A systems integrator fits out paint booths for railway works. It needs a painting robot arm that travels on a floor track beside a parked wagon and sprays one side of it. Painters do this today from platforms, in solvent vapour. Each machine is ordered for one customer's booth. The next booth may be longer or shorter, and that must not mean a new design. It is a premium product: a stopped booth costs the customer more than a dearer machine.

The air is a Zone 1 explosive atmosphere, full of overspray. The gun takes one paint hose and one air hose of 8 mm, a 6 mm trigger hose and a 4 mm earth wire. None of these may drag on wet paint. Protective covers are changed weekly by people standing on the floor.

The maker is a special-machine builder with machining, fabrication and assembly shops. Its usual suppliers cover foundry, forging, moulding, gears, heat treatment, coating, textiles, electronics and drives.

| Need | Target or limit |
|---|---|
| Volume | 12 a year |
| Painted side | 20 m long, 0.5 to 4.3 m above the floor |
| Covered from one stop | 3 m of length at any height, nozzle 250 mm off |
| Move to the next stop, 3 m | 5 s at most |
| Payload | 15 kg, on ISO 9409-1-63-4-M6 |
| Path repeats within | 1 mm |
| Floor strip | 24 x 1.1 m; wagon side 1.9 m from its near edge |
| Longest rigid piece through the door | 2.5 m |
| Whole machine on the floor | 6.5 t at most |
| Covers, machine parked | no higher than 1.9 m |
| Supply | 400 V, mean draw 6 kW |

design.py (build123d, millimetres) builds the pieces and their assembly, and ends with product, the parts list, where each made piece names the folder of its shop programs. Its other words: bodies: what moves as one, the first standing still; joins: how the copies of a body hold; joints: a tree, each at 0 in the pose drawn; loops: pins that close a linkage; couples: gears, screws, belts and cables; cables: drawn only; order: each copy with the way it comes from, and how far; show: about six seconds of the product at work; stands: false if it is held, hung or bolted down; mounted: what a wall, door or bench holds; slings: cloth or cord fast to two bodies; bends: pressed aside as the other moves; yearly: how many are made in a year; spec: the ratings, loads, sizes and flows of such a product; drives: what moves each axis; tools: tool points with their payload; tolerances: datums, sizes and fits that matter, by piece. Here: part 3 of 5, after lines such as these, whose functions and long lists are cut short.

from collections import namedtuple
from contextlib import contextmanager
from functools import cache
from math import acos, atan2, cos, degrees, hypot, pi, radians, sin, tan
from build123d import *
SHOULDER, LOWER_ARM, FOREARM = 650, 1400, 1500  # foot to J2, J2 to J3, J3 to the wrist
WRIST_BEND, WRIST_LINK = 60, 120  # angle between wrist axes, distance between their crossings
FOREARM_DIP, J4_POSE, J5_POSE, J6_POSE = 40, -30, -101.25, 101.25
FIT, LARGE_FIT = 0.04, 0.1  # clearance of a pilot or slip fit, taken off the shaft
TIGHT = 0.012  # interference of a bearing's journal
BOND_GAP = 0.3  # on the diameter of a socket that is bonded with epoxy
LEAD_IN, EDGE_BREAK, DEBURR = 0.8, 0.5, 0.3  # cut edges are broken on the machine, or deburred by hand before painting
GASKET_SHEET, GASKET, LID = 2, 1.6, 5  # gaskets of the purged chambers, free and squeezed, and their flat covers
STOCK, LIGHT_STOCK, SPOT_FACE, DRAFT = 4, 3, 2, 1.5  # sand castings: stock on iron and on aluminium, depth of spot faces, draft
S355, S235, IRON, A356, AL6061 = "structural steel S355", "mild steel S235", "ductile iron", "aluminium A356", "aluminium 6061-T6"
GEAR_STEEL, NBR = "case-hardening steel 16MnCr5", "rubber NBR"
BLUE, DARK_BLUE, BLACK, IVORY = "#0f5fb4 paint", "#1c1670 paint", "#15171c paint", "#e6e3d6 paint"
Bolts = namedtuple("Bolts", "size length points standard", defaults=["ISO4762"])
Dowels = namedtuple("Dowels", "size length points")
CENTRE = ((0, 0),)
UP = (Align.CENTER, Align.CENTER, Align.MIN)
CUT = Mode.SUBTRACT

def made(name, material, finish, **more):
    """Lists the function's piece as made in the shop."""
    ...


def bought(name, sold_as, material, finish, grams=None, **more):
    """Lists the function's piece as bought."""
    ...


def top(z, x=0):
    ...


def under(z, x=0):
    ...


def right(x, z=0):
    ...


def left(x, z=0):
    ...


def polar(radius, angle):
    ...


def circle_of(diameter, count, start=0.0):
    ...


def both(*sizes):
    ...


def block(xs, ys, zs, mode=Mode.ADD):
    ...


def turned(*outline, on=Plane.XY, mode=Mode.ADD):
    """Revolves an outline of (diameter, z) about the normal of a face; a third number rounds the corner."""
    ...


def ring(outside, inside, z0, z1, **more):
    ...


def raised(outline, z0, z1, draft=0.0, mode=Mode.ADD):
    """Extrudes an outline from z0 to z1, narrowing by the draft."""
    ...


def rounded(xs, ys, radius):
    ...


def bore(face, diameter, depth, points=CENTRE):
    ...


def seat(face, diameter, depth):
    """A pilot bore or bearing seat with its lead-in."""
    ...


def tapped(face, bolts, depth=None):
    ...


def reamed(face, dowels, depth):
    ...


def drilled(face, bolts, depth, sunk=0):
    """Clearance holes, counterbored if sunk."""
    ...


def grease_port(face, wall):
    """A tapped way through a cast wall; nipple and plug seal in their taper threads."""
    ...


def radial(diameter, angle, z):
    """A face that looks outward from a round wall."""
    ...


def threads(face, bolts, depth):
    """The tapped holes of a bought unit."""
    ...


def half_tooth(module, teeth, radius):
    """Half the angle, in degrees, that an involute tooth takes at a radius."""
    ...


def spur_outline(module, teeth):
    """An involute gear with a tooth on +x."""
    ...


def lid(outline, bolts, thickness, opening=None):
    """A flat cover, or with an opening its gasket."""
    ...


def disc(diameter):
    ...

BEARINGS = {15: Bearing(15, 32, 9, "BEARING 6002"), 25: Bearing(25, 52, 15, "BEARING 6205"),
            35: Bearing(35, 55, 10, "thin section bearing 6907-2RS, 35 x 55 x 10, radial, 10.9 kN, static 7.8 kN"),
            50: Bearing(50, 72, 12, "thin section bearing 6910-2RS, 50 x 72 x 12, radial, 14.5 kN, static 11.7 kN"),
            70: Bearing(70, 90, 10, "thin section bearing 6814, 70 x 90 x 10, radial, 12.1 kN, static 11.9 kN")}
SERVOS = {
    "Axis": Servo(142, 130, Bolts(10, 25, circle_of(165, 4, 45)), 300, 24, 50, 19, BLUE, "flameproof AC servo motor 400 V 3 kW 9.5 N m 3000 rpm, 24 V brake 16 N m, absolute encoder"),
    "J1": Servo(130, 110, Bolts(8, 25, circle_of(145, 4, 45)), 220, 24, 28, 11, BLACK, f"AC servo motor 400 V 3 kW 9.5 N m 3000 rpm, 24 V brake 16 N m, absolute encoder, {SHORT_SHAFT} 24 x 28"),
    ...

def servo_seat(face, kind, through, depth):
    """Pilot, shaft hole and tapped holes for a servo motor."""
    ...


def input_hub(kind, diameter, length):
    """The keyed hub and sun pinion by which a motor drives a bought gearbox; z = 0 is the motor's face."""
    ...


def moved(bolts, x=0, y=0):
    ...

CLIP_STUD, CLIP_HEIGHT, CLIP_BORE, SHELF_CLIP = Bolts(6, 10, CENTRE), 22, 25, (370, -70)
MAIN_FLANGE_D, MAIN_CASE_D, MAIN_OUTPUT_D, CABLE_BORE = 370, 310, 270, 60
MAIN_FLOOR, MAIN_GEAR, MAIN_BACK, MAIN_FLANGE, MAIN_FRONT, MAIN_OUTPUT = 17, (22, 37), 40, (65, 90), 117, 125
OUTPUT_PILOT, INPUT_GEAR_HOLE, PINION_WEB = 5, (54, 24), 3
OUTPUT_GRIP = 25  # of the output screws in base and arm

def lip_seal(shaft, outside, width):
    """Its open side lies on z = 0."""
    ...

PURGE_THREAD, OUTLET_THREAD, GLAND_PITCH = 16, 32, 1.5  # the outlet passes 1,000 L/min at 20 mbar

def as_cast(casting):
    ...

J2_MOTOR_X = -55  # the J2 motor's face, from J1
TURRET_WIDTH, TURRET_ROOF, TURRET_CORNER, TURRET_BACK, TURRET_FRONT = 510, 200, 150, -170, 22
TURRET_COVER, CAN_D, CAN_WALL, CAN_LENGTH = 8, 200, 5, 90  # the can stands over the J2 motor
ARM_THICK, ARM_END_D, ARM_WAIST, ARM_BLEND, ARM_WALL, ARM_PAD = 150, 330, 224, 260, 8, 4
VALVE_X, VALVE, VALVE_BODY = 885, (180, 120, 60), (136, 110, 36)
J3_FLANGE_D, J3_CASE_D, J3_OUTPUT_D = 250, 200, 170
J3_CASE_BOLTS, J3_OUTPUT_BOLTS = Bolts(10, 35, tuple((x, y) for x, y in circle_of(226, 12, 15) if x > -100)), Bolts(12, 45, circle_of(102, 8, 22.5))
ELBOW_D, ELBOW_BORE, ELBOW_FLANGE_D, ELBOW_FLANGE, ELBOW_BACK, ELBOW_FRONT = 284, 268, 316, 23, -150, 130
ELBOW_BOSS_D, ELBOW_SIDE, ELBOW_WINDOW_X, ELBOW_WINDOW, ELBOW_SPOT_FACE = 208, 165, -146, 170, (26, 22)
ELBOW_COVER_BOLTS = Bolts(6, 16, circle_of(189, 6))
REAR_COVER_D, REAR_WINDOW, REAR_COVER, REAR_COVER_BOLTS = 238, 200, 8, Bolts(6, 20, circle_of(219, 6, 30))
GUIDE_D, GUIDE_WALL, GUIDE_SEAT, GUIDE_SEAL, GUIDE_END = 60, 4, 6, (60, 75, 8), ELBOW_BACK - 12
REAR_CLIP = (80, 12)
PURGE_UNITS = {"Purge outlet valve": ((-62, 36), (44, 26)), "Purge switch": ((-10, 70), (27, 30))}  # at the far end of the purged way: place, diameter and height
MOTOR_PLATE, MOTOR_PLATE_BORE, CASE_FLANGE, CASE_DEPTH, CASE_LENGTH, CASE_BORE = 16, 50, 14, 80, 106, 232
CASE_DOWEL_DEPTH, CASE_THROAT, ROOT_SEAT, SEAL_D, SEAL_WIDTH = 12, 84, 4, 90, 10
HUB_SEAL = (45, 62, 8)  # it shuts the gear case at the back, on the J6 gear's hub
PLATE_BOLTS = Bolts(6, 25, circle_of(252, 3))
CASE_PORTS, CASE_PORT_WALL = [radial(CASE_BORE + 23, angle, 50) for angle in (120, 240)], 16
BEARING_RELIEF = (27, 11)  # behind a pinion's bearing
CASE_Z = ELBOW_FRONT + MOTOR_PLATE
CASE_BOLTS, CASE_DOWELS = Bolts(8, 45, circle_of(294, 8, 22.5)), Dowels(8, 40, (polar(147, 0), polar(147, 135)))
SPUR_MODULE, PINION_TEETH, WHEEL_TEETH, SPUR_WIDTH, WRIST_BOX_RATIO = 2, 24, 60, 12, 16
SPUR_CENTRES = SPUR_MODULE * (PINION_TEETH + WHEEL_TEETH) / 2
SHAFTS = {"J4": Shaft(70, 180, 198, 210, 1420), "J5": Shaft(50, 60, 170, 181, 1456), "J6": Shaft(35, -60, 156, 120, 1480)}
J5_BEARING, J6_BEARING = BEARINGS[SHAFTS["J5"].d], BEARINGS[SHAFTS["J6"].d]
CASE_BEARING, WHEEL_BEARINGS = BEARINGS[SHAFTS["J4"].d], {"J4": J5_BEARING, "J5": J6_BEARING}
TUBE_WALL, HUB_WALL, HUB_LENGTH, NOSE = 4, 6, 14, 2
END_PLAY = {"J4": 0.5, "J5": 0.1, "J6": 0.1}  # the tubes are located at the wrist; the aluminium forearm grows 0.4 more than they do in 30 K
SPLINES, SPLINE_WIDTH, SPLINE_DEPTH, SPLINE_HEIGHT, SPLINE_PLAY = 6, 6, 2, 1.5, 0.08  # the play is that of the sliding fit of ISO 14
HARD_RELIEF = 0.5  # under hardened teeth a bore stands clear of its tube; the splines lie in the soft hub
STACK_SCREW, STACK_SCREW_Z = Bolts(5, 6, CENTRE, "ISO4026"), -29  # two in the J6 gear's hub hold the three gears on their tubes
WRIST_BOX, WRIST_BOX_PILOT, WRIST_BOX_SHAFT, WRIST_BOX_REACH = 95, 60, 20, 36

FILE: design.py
WRIST_BOX_SEAT, PINION_HOLE = 4, 54
WRIST_BOX_BOLTS = Bolts(6, 25, circle_of(70, 4, 45))
PINION_SHANK, PINION_START, PINION_PIN = 32, 8, Dowels(6, 32, CENTRE)
PINION_PIN_Z = 21  # from the gearbox's face
FOREARM_D, FOREARM_WALL, ROOT_FLANGE_D, ROOT_FLANGE, ROOT_PILOT, SOCKET_DEPTH = 120, 5, 184, 14, 110, 45
ROOT_BOLTS = Bolts(8, 25, tuple(polar(80, angle + side * 30) for angle in (60, 180, 300) for side in (-1, 1, 2)))
WRIST_GEARBOX = "planetary gearbox size 80, two stages, 16 to 1, 120 N m, shaft with cross hole"


def drafted_end(face, diameter, length, pull):
    """A round boss that ends on a face, with the stock that is faced off; that rises to a ridge at the parting, for draft."""
    half, stock = diameter / 2 + 1, 1.7
    with BuildPart(mode=Mode.PRIVATE) as boss:
        with BuildSketch(Plane(face.origin, pull, Vector(pull).cross(face.z_dir))):
            Polygon((-half, -length), (half, -length), (half, stock), (0, stock + half * tan(radians(DRAFT))), (-half, stock), align=None)
        extrude(amount=half, both=True)
        ring(diameter, 0, -length, 4 * stock, on=face, mode=Mode.INTERSECT)
    add(boss.part)


@cache
def elbow_casting():
    flange, pull = ELBOW_FRONT - ELBOW_FLANGE, (0, 1, 0)
    with BuildPart() as outside:
        turned((0, ELBOW_BACK + 4), (ELBOW_D, ELBOW_BACK + 10, 20), (ELBOW_D, flange - 1), (ELBOW_FLANGE_D, flange), (0, flange))
        drafted_end(top(ELBOW_FRONT), ELBOW_FLANGE_D, ELBOW_FLANGE, pull)
        with BuildSketch(top(flange - 2)):  # the flange is flat beside the window
            Polygon(*[(ELBOW_WINDOW_X - x, y) for x, y in ((2, -70), (4, 0), (2, 70), (30, 70), (30, -70))], align=None)
        extrude(amount=2 * ELBOW_FLANGE, dir=(0, 0, 1), mode=CUT)
        drafted_end(right(ELBOW_SIDE), ELBOW_BOSS_D, 90, pull)
        drafted_end(left(ELBOW_WINDOW_X), ELBOW_BOSS_D, 70, pull)
        drafted_end(under(ELBOW_BACK), REAR_COVER_D, 20, pull)
    with BuildPart() as core:
        turned((0, ELBOW_BACK - 48), (REAR_WINDOW, ELBOW_BACK - 35), (REAR_WINDOW, ELBOW_BACK + 18), (ELBOW_BORE, ELBOW_BACK + 20, 12),
               (ELBOW_BORE, ELBOW_FRONT + 50), (0, ELBOW_FRONT + 70))
        turned((0, 0), (140, 0), (160, 12), (0, 12), on=right(ELBOW_SIDE - OUTPUT_PILOT - OUTPUT_GRIP - 8), mode=CUT)
        turned((0, 0), (CABLE_BORE, 0), (CABLE_BORE, ELBOW_SIDE + 35), (0, ELBOW_SIDE + 36), on=right(0))
        turned((0, 0), (ELBOW_WINDOW, 0), (ELBOW_WINDOW, 35 - ELBOW_WINDOW_X), (0, 48 - ELBOW_WINDOW_X), on=left(0))
    return outside.part, core.part


@made("Elbow housing", A356, IVORY)
def make_elbow_housing():
    with BuildPart() as housing:
        as_cast(elbow_casting())
        block((ELBOW_WINDOW_X, ELBOW_SIDE), both(ELBOW_D), (ELBOW_BACK, ELBOW_FRONT), Mode.INTERSECT)
        seat(right(ELBOW_SIDE), J3_OUTPUT_D, OUTPUT_PILOT)
        drilled(right(ELBOW_SIDE - OUTPUT_PILOT), J3_OUTPUT_BOLTS, OUTPUT_GRIP)
        bore(right(ELBOW_SIDE - OUTPUT_PILOT - OUTPUT_GRIP), *ELBOW_SPOT_FACE, J3_OUTPUT_BOLTS.points)  # spot faces
        tapped(left(ELBOW_WINDOW_X), ELBOW_COVER_BOLTS)
        tapped(under(ELBOW_BACK), REAR_COVER_BOLTS)
        tapped(top(ELBOW_FRONT), CASE_BOLTS)
        reamed(top(ELBOW_FRONT), CASE_DOWELS, CASE_DOWEL_DEPTH)
    return housing.part


@made("Elbow cover", AL6061, IVORY)
def make_elbow_cover():
    return lid(disc(ELBOW_BOSS_D), ELBOW_COVER_BOLTS, LID)


@made("Elbow gasket", NBR, "black rubber")
def make_elbow_gasket():
    return lid(disc(ELBOW_BOSS_D), ELBOW_COVER_BOLTS, GASKET_SHEET, disc(ELBOW_WINDOW))


@made("Rear cover", AL6061, IVORY)
def make_rear_cover():
    with BuildPart() as cover:
        add(lid(disc(REAR_COVER_D), REAR_COVER_BOLTS, REAR_COVER))
        seat(top(REAR_COVER), GUIDE_SEAL[1], REAR_COVER)
        for size, (spot, _) in zip((OUTLET_THREAD, PURGE_THREAD), PURGE_UNITS.values()):
            bore(top(REAR_COVER), size, REAR_COVER, [spot])
        tapped(top(REAR_COVER), moved(CLIP_STUD, *REAR_CLIP), REAR_COVER)
    return cover.part


@made("Rear gasket", NBR, "black rubber")
def make_rear_gasket():
    return lid(disc(REAR_COVER_D), REAR_COVER_BOLTS, GASKET_SHEET, disc(REAR_WINDOW))


GUIDE_LENGTH = ELBOW_FRONT + GUIDE_SEAT - GUIDE_END


@made("Hose guide", AL6061, "anodised aluminium")
def make_hose_guide():
    with BuildPart() as tube:
        ring(GUIDE_D, GUIDE_D - 2 * GUIDE_WALL, 0, GUIDE_LENGTH)
    return tube.part


@bought("Guide seal", "rotary shaft seal 60 x 75 x 8, type A, fkm", "rubber FKM", "black rubber", 26)
def make_guide_seal():
    return lip_seal(*GUIDE_SEAL)


@bought("Hub seal", "rotary shaft seal 45 x 62 x 8, type A, fkm", "rubber FKM", "black rubber", 22)
def make_hub_seal():
    return lip_seal(*HUB_SEAL)


def motor_axis(axis, z):
    """A face square to one wrist motor's axis, with x pointing away from the forearm's axis."""
    return Plane((*polar(SPUR_CENTRES, SHAFTS[axis].angle), z), (*polar(1, SHAFTS[axis].angle), 0), (0, 0, 1))


def flipped(face):
    return Plane(face.origin, face.x_dir, -face.z_dir)


@made("Motor plate", AL6061, "anodised aluminium")
def make_motor_plate():
    with BuildPart() as plate:
        ring(ELBOW_FLANGE_D, MOTOR_PLATE_BORE, 0, MOTOR_PLATE)
        seat(top(MOTOR_PLATE), *HUB_SEAL[1:])
        seat(under(0), GUIDE_D + BOND_GAP, GUIDE_SEAT)
        drilled(top(MOTOR_PLATE), PLATE_BOLTS, MOTOR_PLATE)
        for axis in SHAFTS:
            seat(flipped(motor_axis(axis, 0)), WRIST_BOX_PILOT, WRIST_BOX_SEAT)
            bore(motor_axis(axis, MOTOR_PLATE), PINION_HOLE, MOTOR_PLATE)
            drilled(motor_axis(axis, MOTOR_PLATE), WRIST_BOX_BOLTS, MOTOR_PLATE)
        drilled(top(MOTOR_PLATE), CASE_BOLTS, MOTOR_PLATE)
        reamed(top(MOTOR_PLATE), CASE_DOWELS, MOTOR_PLATE)
    return plate.part


@cache
def gear_case_casting():
    rim, nose, wall = CASE_FLANGE + SPOT_FACE, CASE_LENGTH + LIGHT_STOCK, CASE_DEPTH - LIGHT_STOCK
    with BuildPart() as outside:
        turned((0, -LIGHT_STOCK), (ELBOW_FLANGE_D, -LIGHT_STOCK), (ELBOW_FLANGE_D - 1, rim), (CASE_BORE + 24, rim, 6), (CASE_BORE + 20, nose, 22), (0, nose))
    with BuildPart() as core:
        turned((0, -35), (CASE_BORE, -35), (CASE_BORE + 4, -LIGHT_STOCK), (CASE_BORE, wall, 4), (74, wall), (70, nose + 25), (0, nose + 25))
    return outside.part, core.part


@made("Gear case", A356, IVORY)
def make_gear_case():
    with BuildPart() as case:
        as_cast(gear_case_casting())
        ring(2 * ELBOW_FLANGE_D, 0, 0, CASE_LENGTH, mode=Mode.INTERSECT)
        bore(under(0), CASE_BORE - 4, CASE_DEPTH)
        seat(under(CASE_DEPTH), CASE_BEARING.outside, CASE_BEARING.width)
        bore(top(CASE_LENGTH), CASE_THROAT, CASE_LENGTH)
        seat(top(CASE_LENGTH), ROOT_PILOT, ROOT_SEAT)
        seat(top(CASE_LENGTH - ROOT_SEAT), SEAL_D, SEAL_WIDTH)
        for axis in SHAFTS:
            seat(flipped(motor_axis(axis, CASE_DEPTH)), BEARINGS[15].outside, BEARINGS[15].width)
            bore(flipped(motor_axis(axis, CASE_DEPTH)), *BEARING_RELIEF)
        drilled(top(CASE_FLANGE + SPOT_FACE), CASE_BOLTS, CASE_FLANGE + SPOT_FACE, SPOT_FACE)
        reamed(top(CASE_FLANGE + SPOT_FACE), CASE_DOWELS, CASE_FLANGE + SPOT_FACE)
        tapped(top(CASE_LENGTH), ROOT_BOLTS)
        tapped(under(0), PLATE_BOLTS)
        for port in CASE_PORTS:
            grease_port(port, CASE_PORT_WALL)
    return case.part

@bought("Shaft seal", "rotary shaft seal 70 x 90 x 10, type A, nbr", "rubber NBR", "black rubber", 45)
def make_shaft_seal():
    return lip_seal(SHAFTS["J4"].d, SEAL_D, SEAL_WIDTH)


@bought("Wrist gearbox", WRIST_GEARBOX, "steel", "blackened steel", 1700, threads=threads(top(0), WRIST_BOX_BOLTS, 12) + threads(under(-WRIST_BOX), SERVOS["Wrist"].bolts, 12))
def make_wrist_gearbox():
    frame = SERVOS["Wrist"].frame
    with BuildPart() as case:
        turned((0, -WRIST_BOX), (frame - 1, -WRIST_BOX), (frame - 1, 0), (WRIST_BOX_PILOT - FIT, 0), (WRIST_BOX_PILOT - FIT, 3), (0, 3))
        raised(rounded(both(frame / 2), both(frame / 2), 8), -WRIST_BOX, 22 - WRIST_BOX)
        turned((0, -55), (57, -55), (57, -19.9), (25.1, -19.9), (25.1, 3), (0, 3), mode=CUT)
        servo_seat(under(-WRIST_BOX), "Wrist", 33, WRIST_BOX - 55)
        tapped(top(0), WRIST_BOX_BOLTS, 12)
    return case.part


@bought("Wrist gearbox shaft", WRIST_GEARBOX, "steel", "ground steel", 750)
def make_wrist_gearbox_shaft():
    with BuildPart() as shaft:
        turned((0, -54.9), (56, -54.9), (56, -20), (25, -20), (25, PINION_START), (WRIST_BOX_SHAFT - FIT, PINION_START), (WRIST_BOX_SHAFT - FIT, WRIST_BOX_REACH), (0, WRIST_BOX_REACH))
        reamed(right(PINION_SHANK / 2, PINION_PIN_Z), PINION_PIN, PINION_SHANK)
    return shaft.part


@bought("Wrist gearbox sun", WRIST_GEARBOX, "steel", "ground steel", 150)
def make_wrist_gearbox_sun():
    return input_hub("Wrist", 32, WRIST_BOX - 55)


def pinion_outline(axis):
    """A pinion shaft as turned; z = 0 is the gearbox's face."""
    teeth, wall, tip = SHAFTS[axis].wheel - ELBOW_FRONT, MOTOR_PLATE + CASE_DEPTH, SPUR_MODULE * (PINION_TEETH + 2)
    journal, end = BEARINGS[15].bore + TIGHT, wall + BEARINGS[15].width
    return ((0, WRIST_BOX_REACH + 2), (WRIST_BOX_SHAFT, WRIST_BOX_REACH + 2), (WRIST_BOX_SHAFT, PINION_START + 0.5), (WRIST_BOX_SHAFT + 1, PINION_START), (PINION_SHANK, PINION_START),
            (PINION_SHANK, teeth), (tip, teeth), (tip, teeth + SPUR_WIDTH), (34, teeth + SPUR_WIDTH), (20, teeth + SPUR_WIDTH + 7), (20, wall), (journal, wall), (journal, end - 0.5), (journal - 1, end), (0, end))


@cache
def spur_gaps(teeth):
    with BuildSketch() as gaps:
        Circle(SPUR_MODULE * teeth)
        add(spur_outline(SPUR_MODULE, teeth), mode=CUT)
    return gaps.sketch


def spur_teeth(teeth, z):
    """Cuts the gaps of a spur gear out of its blank."""
    raised(spur_gaps(teeth), z, z + SPUR_WIDTH, mode=CUT)


def pinion(axis):
    with BuildPart() as shaft:
        turned(*pinion_outline(axis))
        spur_teeth(PINION_TEETH, SHAFTS[axis].wheel - ELBOW_FRONT)
        reamed(right(PINION_SHANK / 2, PINION_PIN_Z), PINION_PIN, PINION_SHANK)
    return shaft.part


@made("J4 pinion", GEAR_STEEL, "ground steel")
def make_j4_pinion():
    return pinion("J4")


@made("J5 pinion", GEAR_STEEL, "ground steel")
def make_j5_pinion():
    return pinion("J5")


@made("J6 pinion", GEAR_STEEL, "ground steel")
def make_j6_pinion():
    return pinion("J6")


WHEEL_TIP = SPUR_MODULE * (WHEEL_TEETH + 2)
WHEEL_END = {axis: SPUR_WIDTH + NOSE + HUB_LENGTH * (axis in WHEEL_BEARINGS) for axis in SHAFTS}  # from the wheel's back face to the next bearing


def splined_bore(tube):
    """A hub's bore as turned: the tips of its splines."""
    return tube - 2 * SPLINE_HEIGHT


@cache
def spline_outline(tube):
    """What the broach takes out of a hub."""
    with BuildSketch() as outline:
        Circle(tube / 2)
        with PolarLocations(tube / 2, SPLINES):
            Rectangle(4 * SPLINE_HEIGHT, SPLINE_WIDTH - SPLINE_PLAY, mode=CUT)
        Circle(splined_bore(tube) / 2)
    return outline.sketch


def splines(tube):
    extrude(spline_outline(tube), WRIST_LINK, both=True, mode=CUT)


def wheel_outline(axis):
    """A tube's spur wheel as turned; J4's and J5's carry the bearing of the next tube."""
    shaft = SHAFTS[axis]
    d, inside, end = shaft.d, splined_bore(shaft.d), WHEEL_END[axis]
    nose = end - END_PLAY[axis]
    if axis in WHEEL_BEARINGS:
        inner, hub = WHEEL_BEARINGS[axis], d + 2 * HUB_WALL
        behind = ((inside, SPUR_WIDTH + 2), (d + HARD_RELIEF, SPUR_WIDTH + 1), (d + HARD_RELIEF, inner.width), (inner.outside, inner.width), (inner.outside, 0.5),
                  (inner.outside + 1, 0), (WHEEL_TIP, 0), (WHEEL_TIP, SPUR_WIDTH), (hub + 8, SPUR_WIDTH), (hub, SPUR_WIDTH + 4), (hub, end - NOSE), (d + 5, end - NOSE))
        mouth = ((d + 1, nose), (inside, nose - 1))
    else:
        stop, hub = shaft.start - shaft.wheel, HUB_SEAL[0]
        behind = ((inside, stop), (hub - 3, stop), (hub, stop + 3), (hub, 0), (WHEEL_TIP, 0), (WHEEL_TIP, SPUR_WIDTH), (d + 5, SPUR_WIDTH))
        mouth = ((d + HARD_RELIEF, nose), (d + HARD_RELIEF, -2), (inside, -3))
    return (*behind, (d + 5, nose), *mouth)


def spur_wheel(axis):
    with BuildPart() as wheel:
        turned(*wheel_outline(axis))
        spur_teeth(WHEEL_TEETH, 0)
        splines(SHAFTS[axis].d)
        if axis not in WHEEL_BEARINGS:
            tapped(right(HUB_SEAL[0] / 2, STACK_SCREW_Z), STACK_SCREW, HUB_SEAL[0])
    return wheel.part


@made("J4 spur gear", GEAR_STEEL, "grey steel")
def make_j4_spur_gear():
    return spur_wheel("J4")


@made("J5 spur gear", GEAR_STEEL, "grey steel")
def make_j5_spur_gear():
    return spur_wheel("J5")


@made("J6 spur gear", GEAR_STEEL, "grey steel")
def make_j6_spur_gear():
    return spur_wheel("J6")


# ---------------------------------------------------------------- forearm and hollow wrist
# Gears and hubs are drawn from the point where two wrist axes cross, and lie toward +z
WRIST_D, WRIST_IN, WRIST_OUT, HOSE_BORE = 142, 50, 46, 27  # a housing's diameter, and its two faces from the crossing
ROLLER_BORE, ROLLER_INNER_D, ROLLER_WIDTH, ROLLER_OUTER_WIDTH, ROLLER_PILOT = 88, 113, 24, 20, 120
INNER_BOLTS, OUTER_BOLTS = Bolts(6, 40, circle_of(100, 6, 30)), Bolts(5, 25, circle_of(130, 6, 30))
INNER_GRIP, OUTER_SINK, ACCESS_HOLE, ACCESS_DEPTH, GEAR_ROOM = 8, 5.5, 13, 115, (84.5, 37)
HUB_FLANGE_D, HUB_FLANGE, HUB_ROOM = 110, 9, 115
Bevel = namedtuple("Bevel", "module teeth width")
LARGE_BEVEL, SMALL_BEVEL = Bevel(2.5, 32, 9), Bevel(2.5, 22, 8)
PITCH_CONE = 90 - WRIST_BEND / 2
SMALL_BEVEL_STOP, SMALL_BEVEL_END, LARGE_BEVEL_END = 20, 31, 68  # where the inner tube begins, and the bearing behind each gear
BEVEL_SHIM = 0.5  # between gear and bearing; chosen at assembly for 0.05 of backlash
NOSE_Z = FOREARM - WRIST_IN - ROLLER_WIDTH
FOREARM_TUBE = (CASE_Z + CASE_LENGTH + ROOT_FLANGE, NOSE_Z - 20)
SOCKET_D, SOCKET_PIN, SOCKET_PIN_Z = FOREARM_D + 12, Dowels(6, 12, CENTRE), 22  # from the tube's end
J4_HUB_LENGTH, SMALL_TUBE = 30, SHAFTS["J6"].d
FRONT_HUBS = {"J4": NOSE_Z - J4_HUB_LENGTH, "J5": FOREARM - LARGE_BEVEL_END, "J6": FOREARM - SMALL_BEVEL_END}
IDLER_TUBE = (SMALL_TUBE, WRIST_LINK - 2 * SMALL_BEVEL_STOP, (SMALL_BEVEL_END - SMALL_BEVEL_STOP,) * 2)
SLEEVE, SLEEVE_CUFF, HOSE_SLEEVE = (22, 19), (GUIDE_END + 8, 20), "convoluted PTFE sleeve 22 x 19, conductive, 1900 long, with end cuff 52 and screw-on cuff 26.5"
# The sleeve has room in the bores, so each bend begins well inside them; their mouths are flared where it bears
SLEEVE_RADIUS, BUNDLE_RADIUS = 66, 5  # the bend of its centre line; from that line to the middle of each hose
BEND_START = SLEEVE_RADIUS * tan(radians(WRIST_BEND / 2))  # from a crossing
FLARE_D, FLARE_DEPTH, TOE_CHAMFER = 29, 4, 2  # the chamfer keeps a small bevel gear's hard edge off the sleeve
FRONT_CUFF_D, FRONT_CUFF = 26.5, (WRIST_OUT + ROLLER_WIDTH, 100)  # the screw-on cuff, and its two ends from the last crossing
TOOL_FLANGE_D, TOOL_FLANGE, TOOL_PILOT = 130, 16, 40  # ISO 9409-1-63-4-M6
TOOL_BOLTS, TOOL_DOWEL = Bolts(6, 16, circle_of(63, 4, 45)), Dowels(6, 16, ((31.5, 0),))
GUN_BOLTS, GUN_FLANGE_D, GUN_FLANGE = Bolts(6, 16, circle_of(106, 4, 45)), 120, 6
GUN_UNIONS, GUN_UNION = circle_of(30, 4), (12, 16)  # paint, trigger air, atomising air, and the earth stud
GUN_D, HOLDER, HOLDER_FLANGE, GUN_LENGTH = 84, 90, 8, 144
ROLLER_BEARING = "sealed bolted crossed roller bearing 88 x 142 x 24, static 52 kN, tilting moment 580 N m"

# Root flange and nose are bonded on the tube while a mandrel holds their pilots in line, and then pinned
SOCKET_BORE = FOREARM_D + BOND_GAP
ROOT_OUTLINE = ((SEAL_D - 4, -3), (ROOT_PILOT - 1, -3), (ROOT_PILOT - LARGE_FIT, -2.5), (ROOT_PILOT - LARGE_FIT, 0), (ROOT_FLANGE_D, 0), (ROOT_FLANGE_D, ROOT_FLANGE), (SOCKET_D, ROOT_FLANGE),
                (SOCKET_D, ROOT_FLANGE + SOCKET_DEPTH), (FOREARM_D + 2, ROOT_FLANGE + SOCKET_DEPTH), (SOCKET_BORE, ROOT_FLANGE + SOCKET_DEPTH - 1), (SOCKET_BORE, ROOT_FLANGE), (SEAL_D - 4, ROOT_FLANGE))
NOSE_OUTLINE = ((FOREARM_D + 2, -20 - SOCKET_DEPTH), (SOCKET_D, -20 - SOCKET_DEPTH), (SOCKET_D, -32), (WRIST_D, -22), (WRIST_D, 0), (ROLLER_PILOT - FIT, 0), (ROLLER_PILOT - FIT, 2), (ROLLER_PILOT - 1, 2.5),
                (HUB_ROOM, 2.5), (HUB_ROOM, -20), (SOCKET_BORE, -20), (SOCKET_BORE, -19 - SOCKET_DEPTH))
FOREARM_LENGTH = FOREARM_TUBE[1] - FOREARM_TUBE[0]
ROOT_PIN_Z, NOSE_PIN_Z, TUBE_PINS_Z = ROOT_FLANGE + SOCKET_PIN_Z, -20 - SOCKET_PIN_Z, (SOCKET_PIN_Z, FOREARM_LENGTH - SOCKET_PIN_Z)


def pin_holes(z):
    reamed(right(SOCKET_D / 2, z), SOCKET_PIN, SOCKET_D)


@made("Forearm root flange", AL6061, IVORY)
def make_forearm_root_flange():
    with BuildPart() as flange:
        turned(*ROOT_OUTLINE)
        pin_holes(ROOT_PIN_Z)
        drilled(top(ROOT_FLANGE), ROOT_BOLTS, ROOT_FLANGE)
    return flange.part


@made("Forearm tube", AL6061, IVORY)
def make_forearm_tube():
    with BuildPart() as tube:
        ring(FOREARM_D, FOREARM_D - 2 * FOREARM_WALL, 0, FOREARM_LENGTH)
        for z in TUBE_PINS_Z:
            pin_holes(z)
    return tube.part


@made("Forearm nose", AL6061, IVORY)
def make_forearm_nose():
    with BuildPart() as nose:
        turned(*NOSE_OUTLINE)
        pin_holes(NOSE_PIN_Z)
        tapped(top(0), OUTER_BOLTS)
    return nose.part


def flare(end):
    """(diameter, z) of the flared mouth at one end of a tube that starts at z = 0."""
    return (FLARE_D, end), (HOSE_BORE, abs(end - FLARE_DEPTH))


def drive_tube(diameter, length, hubs, flared=()):
    with BuildPart() as tube:
        ring(diameter - FIT, diameter - 2 * TUBE_WALL, 0, length)
        for end in flared:
            turned((HOSE_BORE, end), *flare(end), mode=CUT)
        with BuildSketch(*(radial(diameter - 2 * SPLINE_DEPTH, 360 * k / SPLINES, 0) for k in range(SPLINES))) as grooves:
            for end, hub in zip((0, length), hubs):
                with Locations((end, 0)):
                    SlotCenterToCenter(2 * hub, SPLINE_WIDTH)
        for groove in grooves.sketch.faces():
            extrude(groove, SPLINE_DEPTH, mode=CUT)
    return tube.part


def long_tube(axis):
    """Diameter, length, and how far the splines run from each end."""
    shaft = SHAFTS[axis]
    return shaft.d, shaft.end - shaft.start, (shaft.wheel + WHEEL_END[axis] - shaft.start, shaft.end - FRONT_HUBS[axis])


@made("J4 drive tube", S355, "ground steel")
def make_j4_drive_tube():
    return drive_tube(*long_tube("J4"))


@made("J5 drive tube", S355, "ground steel")
def make_j5_drive_tube():
    return drive_tube(*long_tube("J5"))


@made("J6 drive tube", S355, "ground steel")
def make_j6_drive_tube():
    diameter, length, hubs = long_tube("J6")
    return drive_tube(diameter, length, hubs, flared=[length])


@made("Idler tube", S355, "ground steel")
def make_idler_tube():
    diameter, length, hubs = IDLER_TUBE
    return drive_tube(diameter, length, hubs, flared=[0, length])


@bought("Hose sleeve", HOSE_SLEEVE, "PTFE", "white plastic", 270, flexible=True)
def make_hose_sleeve():
    """One sleeve runs from its cuff in the hose guide through both bends to the gun holder; it is drawn smooth, and as a length on each body."""
    (outside, inside), (start, grip), cuff = SLEEVE, SLEEVE_CUFF, GUIDE_D - 2 * GUIDE_WALL + 0.7
    mouth, end = cuff - outside + inside, FOREARM - BEND_START
    with BuildPart() as sleeve:
        turned((cuff, start), (cuff, start + grip), (outside, start + 3 * grip), (outside, end), (inside, end), (inside, start + 3 * grip), (mouth, start + grip), (mouth, start))
    return sleeve.part


@bought("Sleeve bend", HOSE_SLEEVE, "PTFE", "white plastic", 18, flexible=True)
def make_sleeve_bend():
    with BuildPart() as sleeve:
        revolve(Plane((0, 0, -BEND_START)) * (disc(SLEEVE[0]) - disc(SLEEVE[1])), Axis((0, -SLEEVE_RADIUS, -BEND_START), (1, 0, 0)), WRIST_BEND)
        ring(*SLEEVE, BEND_START, WRIST_LINK - BEND_START, on=WRIST_EXIT)
    return sleeve.part


@bought("Sleeve cuff", HOSE_SLEEVE, "PTFE", "white plastic", 15)
def make_sleeve_cuff():
    """It turns and slides in tool flange and gun holder, centres the sleeve's end, and keeps the wrist's grease in."""
    (outside, inside), (start, end), floor = SLEEVE, FRONT_CUFF, WRIST_LINK - BEND_START
    with BuildPart() as cuff:
        turned((outside, start), (FRONT_CUFF_D - 2 * LEAD_IN, start), (FRONT_CUFF_D, start + LEAD_IN), (FRONT_CUFF_D, end),
               (inside + 2 * LEAD_IN, end), (inside, end - LEAD_IN), (inside, floor), (outside, floor))
    return cuff.part


@cache
def make_shim_ring(inside, outside):
    with BuildPart() as shim:
        ring(outside, inside + LARGE_FIT, 0, BEVEL_SHIM)
    return shim.part


def cone_distance(gear):
    return gear.module * gear.teeth / 2 / sin(radians(PITCH_CONE))


def on_cone(gear, height, toe=False):
    """(diameter, z) of the point that lies height above the pitch cone at a bevel gear's heel, or the matching point at its toe."""
    along, share = cone_distance(gear), 1 - toe * gear.width / cone_distance(gear)
    across, axial = sin(radians(PITCH_CONE)), cos(radians(PITCH_CONE))
    return 2 * share * (along * across + height * axial), share * (along * axial - height * across)


def bevel_rim(gear):
    """The toothed rim as turned, from under the toe over the tips to under the heel."""
    low = -1.25 * gear.module - 0.8
    return on_cone(gear, low, True), on_cone(gear, gear.module, True), on_cone(gear, gear.module), on_cone(gear, low)


def bevel_gap(gear):
    """(half width, height) of a tooth gap at the heel: root, middle and tip of the involute on the back cone."""
    teeth = gear.teeth / cos(radians(PITCH_CONE))
    pitch = gear.module * teeth / 2
    flank = [polar(pitch + height, 180 / teeth - half_tooth(gear.module, teeth, pitch + height)) for height in (-1.25 * gear.module, 0, 1.1 * gear.module)]
    return [(across, out - pitch) for out, across in flank]


def bevel_teeth(gear, phase=0.0):
    """Cuts straight bevel teeth, one of them (at phase 0) toward -y."""
    along = cone_distance(gear)
    heel = Plane(Rot(0, PITCH_CONE, 0) * Pos(0, 0, along) * Rot(0, 0, -90))
    sections = []
    for share in (1 - (gear.width + 1) / along, 1 + 1 / along):
        flank = [(share * x, share * y) for x, y in bevel_gap(gear)]
        with BuildSketch(heel.offset((share - 1) * along)) as gap:
            with BuildLine():
                for side in (-1, 1):
                    ThreePointArc(*[(side * x, y) for x, y in flank])
                for x, y in (flank[0], flank[-1]):
                    Line((-x, y), (x, y))
            make_face()
        sections.append(gap.sketch.face())
    cutter = loft(sections, ruled=True, mode=Mode.PRIVATE)
    with PolarLocations(0, gear.teeth, start_angle=-90 + (0.5 + phase) * 360 / gear.teeth):
        add(cutter, mode=CUT)


def hub_flange(face):
    """The flange and pilot by which a hub lies behind a crossed roller bearing's inner ring, from the flange's back to the pilot's end."""
    return (HUB_FLANGE_D, face - HUB_FLANGE), (HUB_FLANGE_D, face), (ROLLER_BORE - FIT, face), (ROLLER_BORE - FIT, face + 5.5), (ROLLER_BORE - 1, face + 6)


IDLER_END = WRIST_LINK - SMALL_BEVEL_END
SMALL_BEVEL_TOE, SMALL_BEVEL_HUB, SMALL_BEVEL_BACK = bevel_rim(SMALL_BEVEL)[0][1], bevel_rim(SMALL_BEVEL)[-1][0], SMALL_BEVEL_END - BEVEL_SHIM
SMALL_BEVEL_OUTLINE = ((splined_bore(SMALL_TUBE), SMALL_BEVEL_STOP), (SMALL_TUBE + HARD_RELIEF, SMALL_BEVEL_STOP), (SMALL_TUBE + HARD_RELIEF, SMALL_BEVEL_TOE + TOE_CHAMFER), *bevel_rim(SMALL_BEVEL),
                       (SMALL_BEVEL_HUB, SMALL_BEVEL_BACK - 1), (45, SMALL_BEVEL_BACK), (SMALL_TUBE + 1, SMALL_BEVEL_BACK), (splined_bore(SMALL_TUBE), SMALL_BEVEL_BACK - 0.5))
J6_SEAT, J6_SHOULDER, J6_SEAT_FLOOR = J6_BEARING.outside, J6_BEARING.outside - 4, SMALL_BEVEL_END + J6_BEARING.width
LARGE_BEVEL_MOUTH = ((J6_SHOULDER, J6_SEAT_FLOOR), (J6_SEAT, J6_SEAT_FLOOR), (J6_SEAT, SMALL_BEVEL_END + 0.5), (J6_SEAT + 1, SMALL_BEVEL_END),
                     (bevel_rim(LARGE_BEVEL)[0][0], SMALL_BEVEL_END), *bevel_rim(LARGE_BEVEL))
LARGE_BEVEL_HUB, LARGE_BEVEL_BACK, J5_BORE = bevel_rim(LARGE_BEVEL)[-1][0], LARGE_BEVEL_END - BEVEL_SHIM, splined_bore(SHAFTS["J5"].d)
DRIVING_BEVEL_OUTLINE = (*LARGE_BEVEL_MOUTH, (LARGE_BEVEL_HUB, 34), (68, 40), (68, LARGE_BEVEL_BACK - NOSE), (62, LARGE_BEVEL_BACK), (J6_SHOULDER, LARGE_BEVEL_BACK),
                         (J5_BORE, LARGE_BEVEL_BACK - 1), (J5_BORE, J6_SEAT_FLOOR + 2), (J6_SHOULDER, J6_SEAT_FLOOR + 2))
DRIVEN_BEVEL_OUTLINE = (*LARGE_BEVEL_MOUTH, (LARGE_BEVEL_HUB, WRIST_OUT - HUB_FLANGE), *hub_flange(WRIST_OUT), (66, WRIST_OUT + 6), (66, IDLER_END), (J6_SEAT + 1, IDLER_END),
                        (J6_SEAT, IDLER_END - 0.5), (J6_SEAT, IDLER_END - J6_BEARING.width), (J6_SHOULDER, IDLER_END - J6_BEARING.width))
J6_HUB_OUTLINE = (*bevel_rim(SMALL_BEVEL), (SMALL_BEVEL_HUB, WRIST_OUT - HUB_FLANGE), *hub_flange(WRIST_OUT), (HOSE_BORE, WRIST_OUT + 6),
                  (HOSE_BORE, SMALL_BEVEL_STOP + FLARE_DEPTH), (FLARE_D, SMALL_BEVEL_STOP))
# The J4 hub's z = 0 is the forearm nose's face
J4_BORE, J5_SEAT_FLOOR = splined_bore(SHAFTS["J4"].d), 6 - J5_BEARING.width
J4_HUB_OUTLINE = ((SHAFTS["J4"].d + 1, -J4_HUB_LENGTH), (86, -J4_HUB_LENGTH), (86, -HUB_FLANGE), *hub_flange(0), (J5_BEARING.outside + 1, 6), (J5_BEARING.outside, 5.5),
                  (J5_BEARING.outside, J5_SEAT_FLOOR), (J4_BORE, J5_SEAT_FLOOR), (J4_BORE, 1 - J4_HUB_LENGTH))
TOOL_FLANGE_OUTLINE = ((HOSE_BORE, 0), (ROLLER_INNER_D, 0), (ROLLER_INNER_D, -1.5), (ROLLER_INNER_D + 1, -2), (TOOL_FLANGE_D, -2), (TOOL_FLANGE_D, TOOL_FLANGE - 2), (TOOL_FLANGE_D - 4, TOOL_FLANGE),
                       (TOOL_PILOT + 1, TOOL_FLANGE), (TOOL_PILOT, TOOL_FLANGE - 0.5), (TOOL_PILOT, TOOL_FLANGE - 6), (HOSE_BORE, TOOL_FLANGE - 6))
HOLDER_PIN_HOLE = TOOL_DOWEL.size + 0.1  # the pilot centres the holder; the pin only clocks it
HOLDER_D, HOLDER_BORE, HOLDER_WINDOW = 102, 92, 30
HOLDER_WINDOWS = [radial(HOLDER_D, angle, 40) for angle in range(0, 360, 90)]
HOLDER_OUTLINE = ((HOSE_BORE, -4), (TOOL_PILOT - 1, -4), (TOOL_PILOT - FIT, -3.5), (TOOL_PILOT - FIT, 0), (HOLDER_D, 0), (HOLDER_D, HOLDER - 27), (GUN_FLANGE_D, HOLDER - 18),
                  (GUN_FLANGE_D, HOLDER), (HOLDER_BORE + 1, HOLDER), (HOLDER_BORE, HOLDER - 0.5), (HOLDER_BORE, HOLDER_FLANGE), (HOSE_BORE, HOLDER_FLANGE))


@made("Small bevel gear", GEAR_STEEL, "grey steel")
def make_small_bevel_gear():
    with BuildPart() as gear:
        turned(*SMALL_BEVEL_OUTLINE)
        bevel_teeth(SMALL_BEVEL)
        splines(SMALL_TUBE)
    return gear.part


@made("J5 driving bevel gear", GEAR_STEEL, "grey steel")
def make_j5_driving_bevel_gear():
    with BuildPart() as gear:
        turned(*DRIVING_BEVEL_OUTLINE)
        bevel_teeth(LARGE_BEVEL)
        splines(SHAFTS["J5"].d)
    return gear.part


@made("J5 driven bevel gear", GEAR_STEEL, "grey steel")
def make_j5_driven_bevel_gear():
    with BuildPart() as gear:
        turned(*DRIVEN_BEVEL_OUTLINE)
        bevel_teeth(LARGE_BEVEL, 0.5)
        tapped(top(WRIST_OUT), INNER_BOLTS, HUB_FLANGE)
    return gear.part


@made("J4 hub", "steel C45", "blackened steel")
def make_j4_hub():
    with BuildPart() as hub:
        turned(*J4_HUB_OUTLINE)
        splines(SHAFTS["J4"].d)
        tapped(top(0), INNER_BOLTS, HUB_FLANGE)
    return hub.part


@made("J6 hub", GEAR_STEEL, "grey steel")
def make_j6_hub():
    with BuildPart() as hub:
        turned(*J6_HUB_OUTLINE)
        bevel_teeth(SMALL_BEVEL)
        tapped(top(WRIST_OUT), INNER_BOLTS, HUB_FLANGE)
    return hub.part


@bought("Wrist bearing outer ring", ROLLER_BEARING, "bearing steel", "ground steel", 720)
def make_wrist_bearing_outer_ring():
    land, middle = ROLLER_INNER_D + 0.2, 11
    with BuildPart() as race:
        turned((ROLLER_PILOT, 0), (WRIST_D, 0), (WRIST_D, ROLLER_OUTER_WIDTH), (land, ROLLER_OUTER_WIDTH), (land, middle + 3.5), (land + 7, middle), (land, middle - 3.5), (land, 3), (ROLLER_PILOT, 3))
        drilled(top(ROLLER_OUTER_WIDTH), OUTER_BOLTS, ROLLER_OUTER_WIDTH, OUTER_SINK)
    return race.part


@bought("Wrist bearing inner ring", ROLLER_BEARING, "bearing steel", "ground steel", 700)
def make_wrist_bearing_inner_ring():
    land, middle = ROLLER_INNER_D - FIT, 11
    with BuildPart() as race:
        turned((ROLLER_BORE, 0), (land, 0), (land, middle - 3.5), (land + 7, middle), (land, middle + 3.5), (land, ROLLER_WIDTH), (ROLLER_BORE, ROLLER_WIDTH))
        drilled(top(ROLLER_WIDTH), INNER_BOLTS, ROLLER_WIDTH)
    return race.part


WRIST_EXIT, WRIST_RADIUS = Plane(Rot(WRIST_BEND, 0, 0)), 76
ACCESS_SPOT_FACE = (Plane((0, 55, 68)), 24, 60)  # where an access hole starts on the elbow's back
WRIST_PORTS = [Plane((side * WRIST_D / 2, -8, -5), (0, 0, 1), (side, 0, 0)) for side in (-1, 1)]
WRIST_PORT_WALL = 36


@cache
def wrist_casting():
    start, cored = WRIST_RADIUS * tan(radians(WRIST_BEND / 2)), GEAR_ROOM[0] - 2 * LIGHT_STOCK
    with BuildPart() as outside:
        revolve(Plane((0, 0, -start), (0, 1, 0)) * disc(WRIST_D), Axis((0, -WRIST_RADIUS, -start), (1, 0, 0)), WRIST_BEND)
        drafted_end(under(-WRIST_IN - 2), WRIST_D, WRIST_IN + 2 - start, (1, 0, 0))
        drafted_end(WRIST_EXIT.offset(WRIST_OUT + 2.5), WRIST_D, WRIST_OUT + 2.5 - start, (1, 0, 0))
    with BuildPart() as core:
        Sphere(cored / 2 + 2, rotation=(0, 90, 0))
        turned((0, 0), (cored, 0), (cored, WRIST_IN + 30), (0, WRIST_IN + 38), on=under(0))
        turned((0, 0), (cored - 1, 0), (HUB_FLANGE_D, 30), (HUB_FLANGE_D, WRIST_OUT + 30), (0, WRIST_OUT + 40), on=WRIST_EXIT)
    return outside.part, core.part


@made("Wrist housing", A356, IVORY)
def make_wrist_housing():
    """An elbow of 60 degrees; the first and the second wrist body are the same piece."""
    entry, exit = under(-WRIST_IN - 2), WRIST_EXIT.offset(WRIST_OUT)
    with BuildPart() as housing:
        as_cast(wrist_casting())
        ring(WRIST_D + 20, 0, 0, 8, on=entry, mode=CUT)
        seat(entry, ROLLER_INNER_D, 2)
        bore(entry, *GEAR_ROOM)
        turned((0, -HUB_FLANGE - 3), (HUB_ROOM, -HUB_FLANGE - 3), (HUB_ROOM, 2.5), (ROLLER_PILOT - FIT, 2.5), (ROLLER_PILOT - FIT, 0), (WRIST_D + 10, 0), (WRIST_D + 10, 10), (0, 10), on=exit, mode=CUT)
        tapped(exit, OUTER_BOLTS)
        drilled(top(INNER_GRIP - WRIST_IN), INNER_BOLTS, INNER_GRIP)
        bore(under(INNER_GRIP - WRIST_IN), ACCESS_HOLE, ACCESS_DEPTH, INNER_BOLTS.points)
        bore(*ACCESS_SPOT_FACE)
        for port in WRIST_PORTS:
            grease_port(port, WRIST_PORT_WALL)
    return housing.part


@made("Tool flange", AL6061, "anodised aluminium")
def make_tool_flange():
    with BuildPart() as flange:
        turned(*TOOL_FLANGE_OUTLINE)
        drilled(top(TOOL_FLANGE), INNER_BOLTS, TOOL_FLANGE, TOOL_FLANGE - INNER_GRIP)
        tapped(top(TOOL_FLANGE), TOOL_BOLTS, TOOL_FLANGE)
        reamed(top(TOOL_FLANGE), TOOL_DOWEL, TOOL_FLANGE)
    return flange.part


@made("Gun holder", AL6061, "anodised aluminium")
def make_gun_holder():
    """A cup; its screws and the gun's go in from the front, and its windows show a weeping union."""
    with BuildPart() as holder:
        turned(*HOLDER_OUTLINE)
        for window in HOLDER_WINDOWS:
            bore(window, HOLDER_WINDOW, HOLDER_D - HOLDER_BORE)
        drilled(top(HOLDER_FLANGE), TOOL_BOLTS, HOLDER_FLANGE)
        tapped(top(HOLDER), GUN_BOLTS)
        bore(top(HOLDER_FLANGE), HOLDER_PIN_HOLE, HOLDER_FLANGE, TOOL_DOWEL.points)
    return holder.part


@bought("Spray gun", "automatic air spray gun, rear-fed, with three quick unions and earth stud, nozzle 1.4, 6 bar", "aluminium", "#14261c paint", 1650)
def make_spray_gun():
    # Its needle valve and passages are left out
    with BuildPart() as gun:
        turned((0, -3), (HOLDER_BORE - LARGE_FIT, -3), (HOLDER_BORE - LARGE_FIT, 0), (GUN_FLANGE_D, 0), (GUN_FLANGE_D, GUN_FLANGE), (GUN_D, GUN_FLANGE), (GUN_D, 22),
               (60, 26), (60, 88), (GUN_D, 96), (GUN_D, 116), (GUN_D + 10, 116), (GUN_D + 10, 126), (48, 132), (44, GUN_LENGTH - 2), (6, GUN_LENGTH - 2), (3, GUN_LENGTH), (0, GUN_LENGTH))
        with Locations((0, 0, GUN_LENGTH - 2)), GridLocations(32, 1, 2, 1):
            Cone(5.5, 3.5, 12, align=UP)  # horns of the air cap
        bore(top(GUN_LENGTH), 1.4, 10)
        with BuildSketch(), Locations(*GUN_UNIONS):
            RegularPolygon(GUN_UNION[0] / 2, 6, major_radius=False)
        extrude(amount=-GUN_UNION[1])
        drilled(top(GUN_FLANGE), GUN_BOLTS, GUN_FLANGE)
    return gun.part


# ---------------------------------------------------------------- cloth cover
# A cover runs through rows: middle x, y, z, tilt about x, half width, half depth, fullness (2 is an ellipse), depth of the folds
Cloth = namedtuple("Cloth", "rows folds twist steps around")
CLOTH, STRAP = 1.5, 2
SKIRT = Cloth((  # from the arm's foot
    (5, 0, 58, 0, 412, 405, 2.1, 7), (6, 0, 135, 0, 426, 405, 2.1, 2), (6, 0, 163, 0, 430, 405, 2.1, 2), (22, 0, 290, 0, 452, 415, 2.2, 16),
    (30, 0, 470, 0, 448, 400, 2.3, 20), (32, 0, 640, 0, 425, 365, 2.5, 17), (36, 0, 770, 0, 382, 325, 2.7, 10), (42, 0, 850, 0, 330, 270, 2.8, 5),
    (88, 0, 872, 0, 270, 225, 2.4, 3), (92, 0, 892, 0, 258, 215, 2.3, 0)), 15, 2, 2, 72)
LOWER_SLEEVE = Cloth((  # from the arm's foot
    SKIRT.rows[-1], (68, 0, 985, 0, 222, 200, 2.3, 9), (52, 0, 1130, 0, 218, 190, 2.4, 12), (62, 0, 1240, 0, 216, 185, 2.5, 10),
    (92, 0, 1340, 0, 222, 185, 2.7, 11), (102, 0, 1440, 0, 216, 180, 2.8, 7), (105, 0, 1500, 0, 208, 174, 2.8, 0)), 11, 11, 2, 72)
HOOD = Cloth((  # from the arm's foot
    LOWER_SLEEVE.rows[-1], (96, 4, 1640, 3, 186, 168, 3.2, 4), (40, 8, 1730, 13, 196, 178, 4, 4), (-8, 19, 1846, 32, 250, 224, 5, 3),
    (-16, 10, 1947, 47, 256, 280, 6, 2), (-14, -52, 1995, 60, 260, 291, 6, 2), (-17, -142, 2006, 75, 261, 282, 5, 2), (-42, -214, 1958, 85, 226, 245, 3.2, 7),
    (-84, -310, 1815, 90, 150, 190, 2.4, 9), (-93, -448, 1676, 90, 116, 150, 2.1, 1), (-94, -462, 1664, 90, 114, 148, 2, 0)), 9, 3, 2, 72)
CUFF = WRIST_D / 2 + 0.1
FOREARM_SLEEVE = Cloth((  # from J3, along the forearm; the second row lies in the hood's mouth
    (8, 0, 470, 0, 95, 95, 2, 0), (11, 1.3, 602, -FOREARM_DIP, 112.5, 146, 2, 0), (10, 0, 715, -22, 118, 120, 2.2, 4), (8, 0, 780, -15, 114, 110, 2.3, 1), (8, 0, 796, -15, 114, 110, 2.3, 1),
    (8, 0, 875, -12, 116, 112, 2.3, 5), (8, 0, 955, -10, 106, 102, 2.4, 1), (8, 0, 983, -10, 106, 102, 2.4, 1), (6, 0, 1110, -5, 104, 102, 2.2, 6),
    (0, 0, 1255, 0, 103, 96, 2.1, 1), (0, 0, 1271, 0, 102, 95, 2.1, 1), (0, 0, 1315, 0, 101, 97, 2, 4), (0, 0, 1355, 0, 92, 90, 2, 1), (0, 0, 1381, 0, 91, 89, 2, 1),
    (0, 0, 1424, 0, 90, 88, 2, 2), (0, 0, 1438, 0, CUFF, CUFF, 2, 0), (0, 0, 1446, 0, CUFF, CUFF, 2, 0)), 8, 6, 1, 48)
STRAP_ROWS = {"Upper strap": 3, "Middle strap": 6, "Lower strap": 9, "Cuff strap": 12}
STRAP_TAIL = ((0, -35, 30), (-12, -70, 60), (-28, -110, 90), (-48, -200, 90), (-48, -290, 90))  # from its root: x, y, twist


def past_bend(distance, radius, fold):
    return 0, -distance * sin(radians(WRIST_BEND)), distance * cos(radians(WRIST_BEND)), WRIST_BEND, radius, radius, 2, fold


WRIST_SOCK = Cloth((  # from a wrist housing's crossing
    (0, 0, -52, 0, CUFF, CUFF, 2, 0), (0, 0, -48, 0, CUFF, CUFF, 2, 0), (0, 5, -44, 2, 87, 82, 2, 1.5), (0, 8, -22, 15, 90, 88, 2, 2.5), (0, 5, 3, 30, 88, 94, 2, 2), past_bend(50, 88, 2.5),
    past_bend(58, 85, 1.5), past_bend(61, CUFF, 0), past_bend(66, CUFF, 0)), 7, 5, 1, 48)
GUN_SOCK = Cloth((  # from the tool flange's back
    *((0, 0, z, 0, TOOL_FLANGE_D / 2 + 0.1, TOOL_FLANGE_D / 2 + 0.1, 2, 0) for z in (-2, 3)), (0, 0, 8, 0, 82, 82, 2, 2), (0, 0, 40, 0, 88, 88, 2, 4), (0, 0, 62, 0, 80, 80, 2, 2), (0, 0, 95, 0, 90, 90, 2, 5),
    (0, 0, 135, 0, 80, 80, 2, 3), (0, 0, 175, 0, 70, 70, 2, 4), (0, 0, 206, 0, 54, 54, 2, 2), *((0, 0, z, 0, GUN_D / 2 + 0.1, GUN_D / 2 + 0.1, 2, 0) for z in (214, 221))), 7, 7, 1, 48)


def row_at(rows, v):
    """The row at v (0 to the last row's number), on a smooth curve through the rows that never overshoots them."""
    k = min(int(v), len(rows) - 2)
    t, out = v - k, []
    for i, (b, c) in enumerate(zip(rows[k], rows[k + 1])):
        steps = (b - rows[k - 1][i] if k else c - b, c - b, rows[k + 2][i] - c if k + 2 < len(rows) else c - b)
        p, q = (2 * u * w / (u + w) if u * w > 0 else 0 for u, w in zip(steps, steps[1:]))
        out.append(b + (c - b) * t * t * (3 - 2 * t) + p * t * (1 - t) ** 2 - q * t * t * (1 - t))
    return out


def cloth_way(row):
    """The direction in which a cover runs at a row."""
    return Vector(0, -sin(radians(row[3])), cos(radians(row[3])))


def cloth_point(cloth, v, turn):
    """A point on the inside of a cover, v along it and turn (radians) round it."""
    x, y, z, tilt, wide, deep, full, fold = row_at(cloth.rows, v)
    run = v / (len(cloth.rows) - 1)
    wave = fold * sin(cloth.folds * turn + cloth.twist * run + 1.2 * sin(3 * turn + 2 * run)) * (0.7 + 0.3 * sin(2 * turn + 7 * run))
    reach = (abs(cos(turn)) ** full + abs(sin(turn)) ** full) ** (-1 / full)
    across = (deep * reach + wave) * sin(turn)
    return Vector(x + (wide * reach + wave) * cos(turn), y + across * cos(radians(tilt)), z + across * sin(radians(tilt)))


@cache
def cloth_hoops(cloth, lift=0.0):
    """Hoops of points on the inside of a cover."""
    if not lift:
        return [[cloth_point(cloth, i / cloth.steps, 2 * pi * k / cloth.around) for k in range(cloth.around)] for i in range(cloth.steps * (len(cloth.rows) - 1) + 1)]
    inside, hoops = cloth_hoops(cloth), []
    for i, hoop in enumerate(inside):
        hoops.append([])
        for k, point in enumerate(hoop):
            if 0 < i < len(inside) - 1:
                along = ((inside[i + 1][k] - point).normalized() + (point - inside[i - 1][k]).normalized()) / 2
            else:
                along = cloth_way(cloth.rows[-1 if i else 0])
            round_it = ((hoop[(k + 1) % len(hoop)] - point).normalized() + (point - hoop[k - 1]).normalized()) / 2
            hoops[-1].append(point + round_it.cross(along).normalized() * (lift / along.length / round_it.length))
    return hoops

def creased(hoops, first=0):
    """The flats of creased cloth between each hoop of points and the next; first = 1 leaves the hoops open."""
    return [Face(Wire.make_polygon(corners)) for low, high in zip(hoops, hoops[1:]) for k in range(first, len(low))
            for corners in ((low[k - 1], low[k], high[k]), (low[k - 1], high[k], high[k - 1]))]


def cloth_tube(cloth, low=0.0, high=CLOTH, row=None):
    """A whole cover, or a band that lies on it from one row to the next."""
    hoops = slice(None) if row is None else slice(row * cloth.steps, (row + 1) * cloth.steps + 1)
    inside, outside = cloth_hoops(cloth, low)[hoops], cloth_hoops(cloth, high)[hoops]
    with BuildPart() as cover:
        add(Solid(Shell(creased(inside) + creased(outside) + creased([inside[0], outside[0]]) + creased([inside[-1], outside[-1]]))), clean=False)
    return cover.part


def cloth_band(cloth, row):
    return cloth_tube(cloth, CLOTH, CLOTH + STRAP, row)


def cloth_patch(inside, outside):
    """The solid between two like fields of points."""
    rims = [[*field[0], *(row[-1] for row in field[1:-1]), *field[-1][::-1], *(row[0] for row in field[-2:0:-1])] for field in (inside, outside)]
    with BuildPart() as patch:
        add(Solid(Shell(creased(inside, 1) + creased(outside, 1) + creased(rims))))
    return patch.part


def cloth_pad(hoops, points, x):
    """A pad from the inside of a cover to a face of the arm at x."""
    field = [[hoop[k] for k in points] for hoop in hoops]
    return cloth_patch(field, [[Vector(x, point.Y, point.Z) for point in row] for row in field])


ARM_SIDE = J2_MOTOR_X + MAIN_OUTPUT - OUTPUT_PILOT + ARM_THICK
WHITE, WEBBING = "white fabric", "#1f2f28 fabric"
CINCH_STRAP, COVER_PAD = "elastic webbing strap with hook-and-loop closure", "self-adhesive foam pad with hook-and-loop face"


@made("Skirt", "fabric", WHITE)
def make_skirt():
    return cloth_tube(SKIRT)


@made("Lower sleeve", "fabric", WHITE)
def make_lower_sleeve():
    return cloth_tube(LOWER_SLEEVE)


@made("Elbow hood", "fabric", WHITE)
def make_elbow_hood():
    return cloth_tube(HOOD)


@made("Forearm sleeve", "fabric", WHITE)
def make_forearm_sleeve():
    return cloth_tube(FOREARM_SLEEVE)


@bought("Wrist sock", "disposable knitted sock with elastic cuffs, 140 to 190 across", "fabric", WHITE, 25)
def make_wrist_sock():
    return cloth_tube(WRIST_SOCK)


@made("Gun sock", "fabric", WHITE)
def make_gun_sock():
    return cloth_tube(GUN_SOCK)


@bought("Hem band", f"{CINCH_STRAP}, 28 x 2700", "fabric", "#78887c fabric", 70)
def make_hem_band():
    return cloth_band(SKIRT, 1)


@bought("Hood strap", f"{CINCH_STRAP}, 16 x 900", "fabric", WEBBING, 14)
def make_hood_strap():
    return cloth_band(HOOD, len(HOOD.rows) - 2)


@bought("Upper strap", f"{CINCH_STRAP}, 16 x 800", "fabric", WEBBING, 12)
def make_upper_strap():
    return cloth_band(FOREARM_SLEEVE, STRAP_ROWS["Upper strap"])


@bought("Middle strap", f"{CINCH_STRAP}, 28 x 800", "fabric", WEBBING, 20)
def make_middle_strap():
    return cloth_band(FOREARM_SLEEVE, STRAP_ROWS["Middle strap"])


@bought("Lower strap", f"{CINCH_STRAP}, 16 x 700", "fabric", WEBBING, 10)
def make_lower_strap():
    return cloth_band(FOREARM_SLEEVE, STRAP_ROWS["Lower strap"])


@bought("Cuff strap", f"{CINCH_STRAP}, 26 x 650", "fabric", WEBBING, 15)
def make_cuff_strap():
    return cloth_band(FOREARM_SLEEVE, STRAP_ROWS["Cuff strap"])


@bought("Long strap", f"{CINCH_STRAP}, 28 x 380", "fabric", WEBBING, 11)
def make_long_strap():
    """It runs from the middle strap over the lower one to the cuff strap."""
    rows, crossed = range(STRAP_ROWS["Middle strap"] + 1, STRAP_ROWS["Cuff strap"] + 1), (STRAP_ROWS["Lower strap"], STRAP_ROWS["Lower strap"] + 1)
    return cloth_patch(*([cloth_hoops(FOREARM_SLEEVE, lift + STRAP * (row in crossed))[row][13:16] for row in rows] for lift in (CLOTH, CLOTH + STRAP)))


@bought("Strap tail", "webbing pull tab, 20 x 300", "fabric", WEBBING, 6)
def make_strap_tail():
    """The cuff strap's free end."""
    sewn = [hoop[-2:] for hoop in cloth_hoops(FOREARM_SLEEVE, CLOTH + STRAP)[STRAP_ROWS["Cuff strap"]:][:2]]
    rows, root = [list(row) for row in zip(*sewn)][::-1], (sewn[0][0] + sewn[1][0]) / 2
    normals = [Vector(1, 0, 0)] * 2
    for x, y, twist in STRAP_TAIL:
        across, along = polar(1, twist)
        rows.append([root + Vector(x + half * along, y, half * across) for half in both(10)])
        normals.append(Vector(across, 0, -along))
    return cloth_patch(rows, [[spot + normal * STRAP for spot in row] for row, normal in zip(rows, normals)])


@bought("Skirt pad", f"{COVER_PAD}, 85 x 65", "foam", "white foam", 25)
def make_skirt_pad():
    return cloth_pad(cloth_hoops(SKIRT)[10:12], (37, 38, 39), J2_MOTOR_X + TURRET_BACK - GASKET - TURRET_COVER)


@bought("Sleeve pad", f"{COVER_PAD}, 130 x 95", "foam", "white foam", 14)
def make_sleeve_pad():
    return cloth_pad(cloth_hoops(LOWER_SLEEVE)[-3:-1] + cloth_hoops(HOOD)[:2], range(-3, 4), ARM_SIDE + VALVE[2])


@bought("Hood pad", f"{COVER_PAD}, 100 x 90", "foam", "white foam", 7)
def make_hood_pad():
    return cloth_pad(cloth_hoops(HOOD)[8:11], range(5), ARM_SIDE + GASKET + LID)


# ---------------------------------------------------------------- putting it together
COPIES, BODIES, JOINS, STEPS = {}, {"track": []}, [], [[]]


def at(*frames):
    """One placement from a chain of faces and locations."""
    place = Location()
    for frame in frames:
        place = place * Location(frame)
    return place


def spots(frame, points, z=0):
    return [at(frame, Pos(x, y, z)) for x, y in points]


def point(frame, *local):
    return list(at(frame, Pos(*local)).position)


def way(frame, *local):
    return list(at(frame, Pos(*local)).position - at(frame).position)


def copies(piece, body, *places):
    names = [f"{piece}-{len(COPIES.get(piece, ())) + k + 1}" for k in range(len(places))]
    COPIES.setdefault(piece, []).extend(map(at, places))
    BODIES.setdefault(body, []).extend(names)
    return names


def step(names, frame=None, *moves, **more):
    """A step of the order; moves lead outward in the frame, and a plain number runs along its z."""
    path = [Vector(way(frame, *(move if isinstance(move, tuple) else (0, 0, move)))) for move in moves]
    if len(path) == 1:
        more.update({"from": list(path[0].normalized()), "travel": round(path[0].length)})
    elif path:
        more["path"] = [list(move) for move in path]
    STEPS[-1].append({"put": names, **more})
    return names


def fit(piece, body, places, *moves, **more):
    places = places if isinstance(places, list) else [places]
    return step(copies(piece, body, *places), places[0], *moves, **more)


@contextmanager
def aside(name, frame, *moves):
    """What is fitted within is built on the bench and then put in as one."""
    STEPS.append([])
    yield
    steps = STEPS.pop()
    STEPS[-1].append({"group": name, "steps": steps})
    step([f"@{name}"], frame, *moves)


def join(kind, these, those):
    JOINS.extend([this, that, kind] for this in these for that in those)
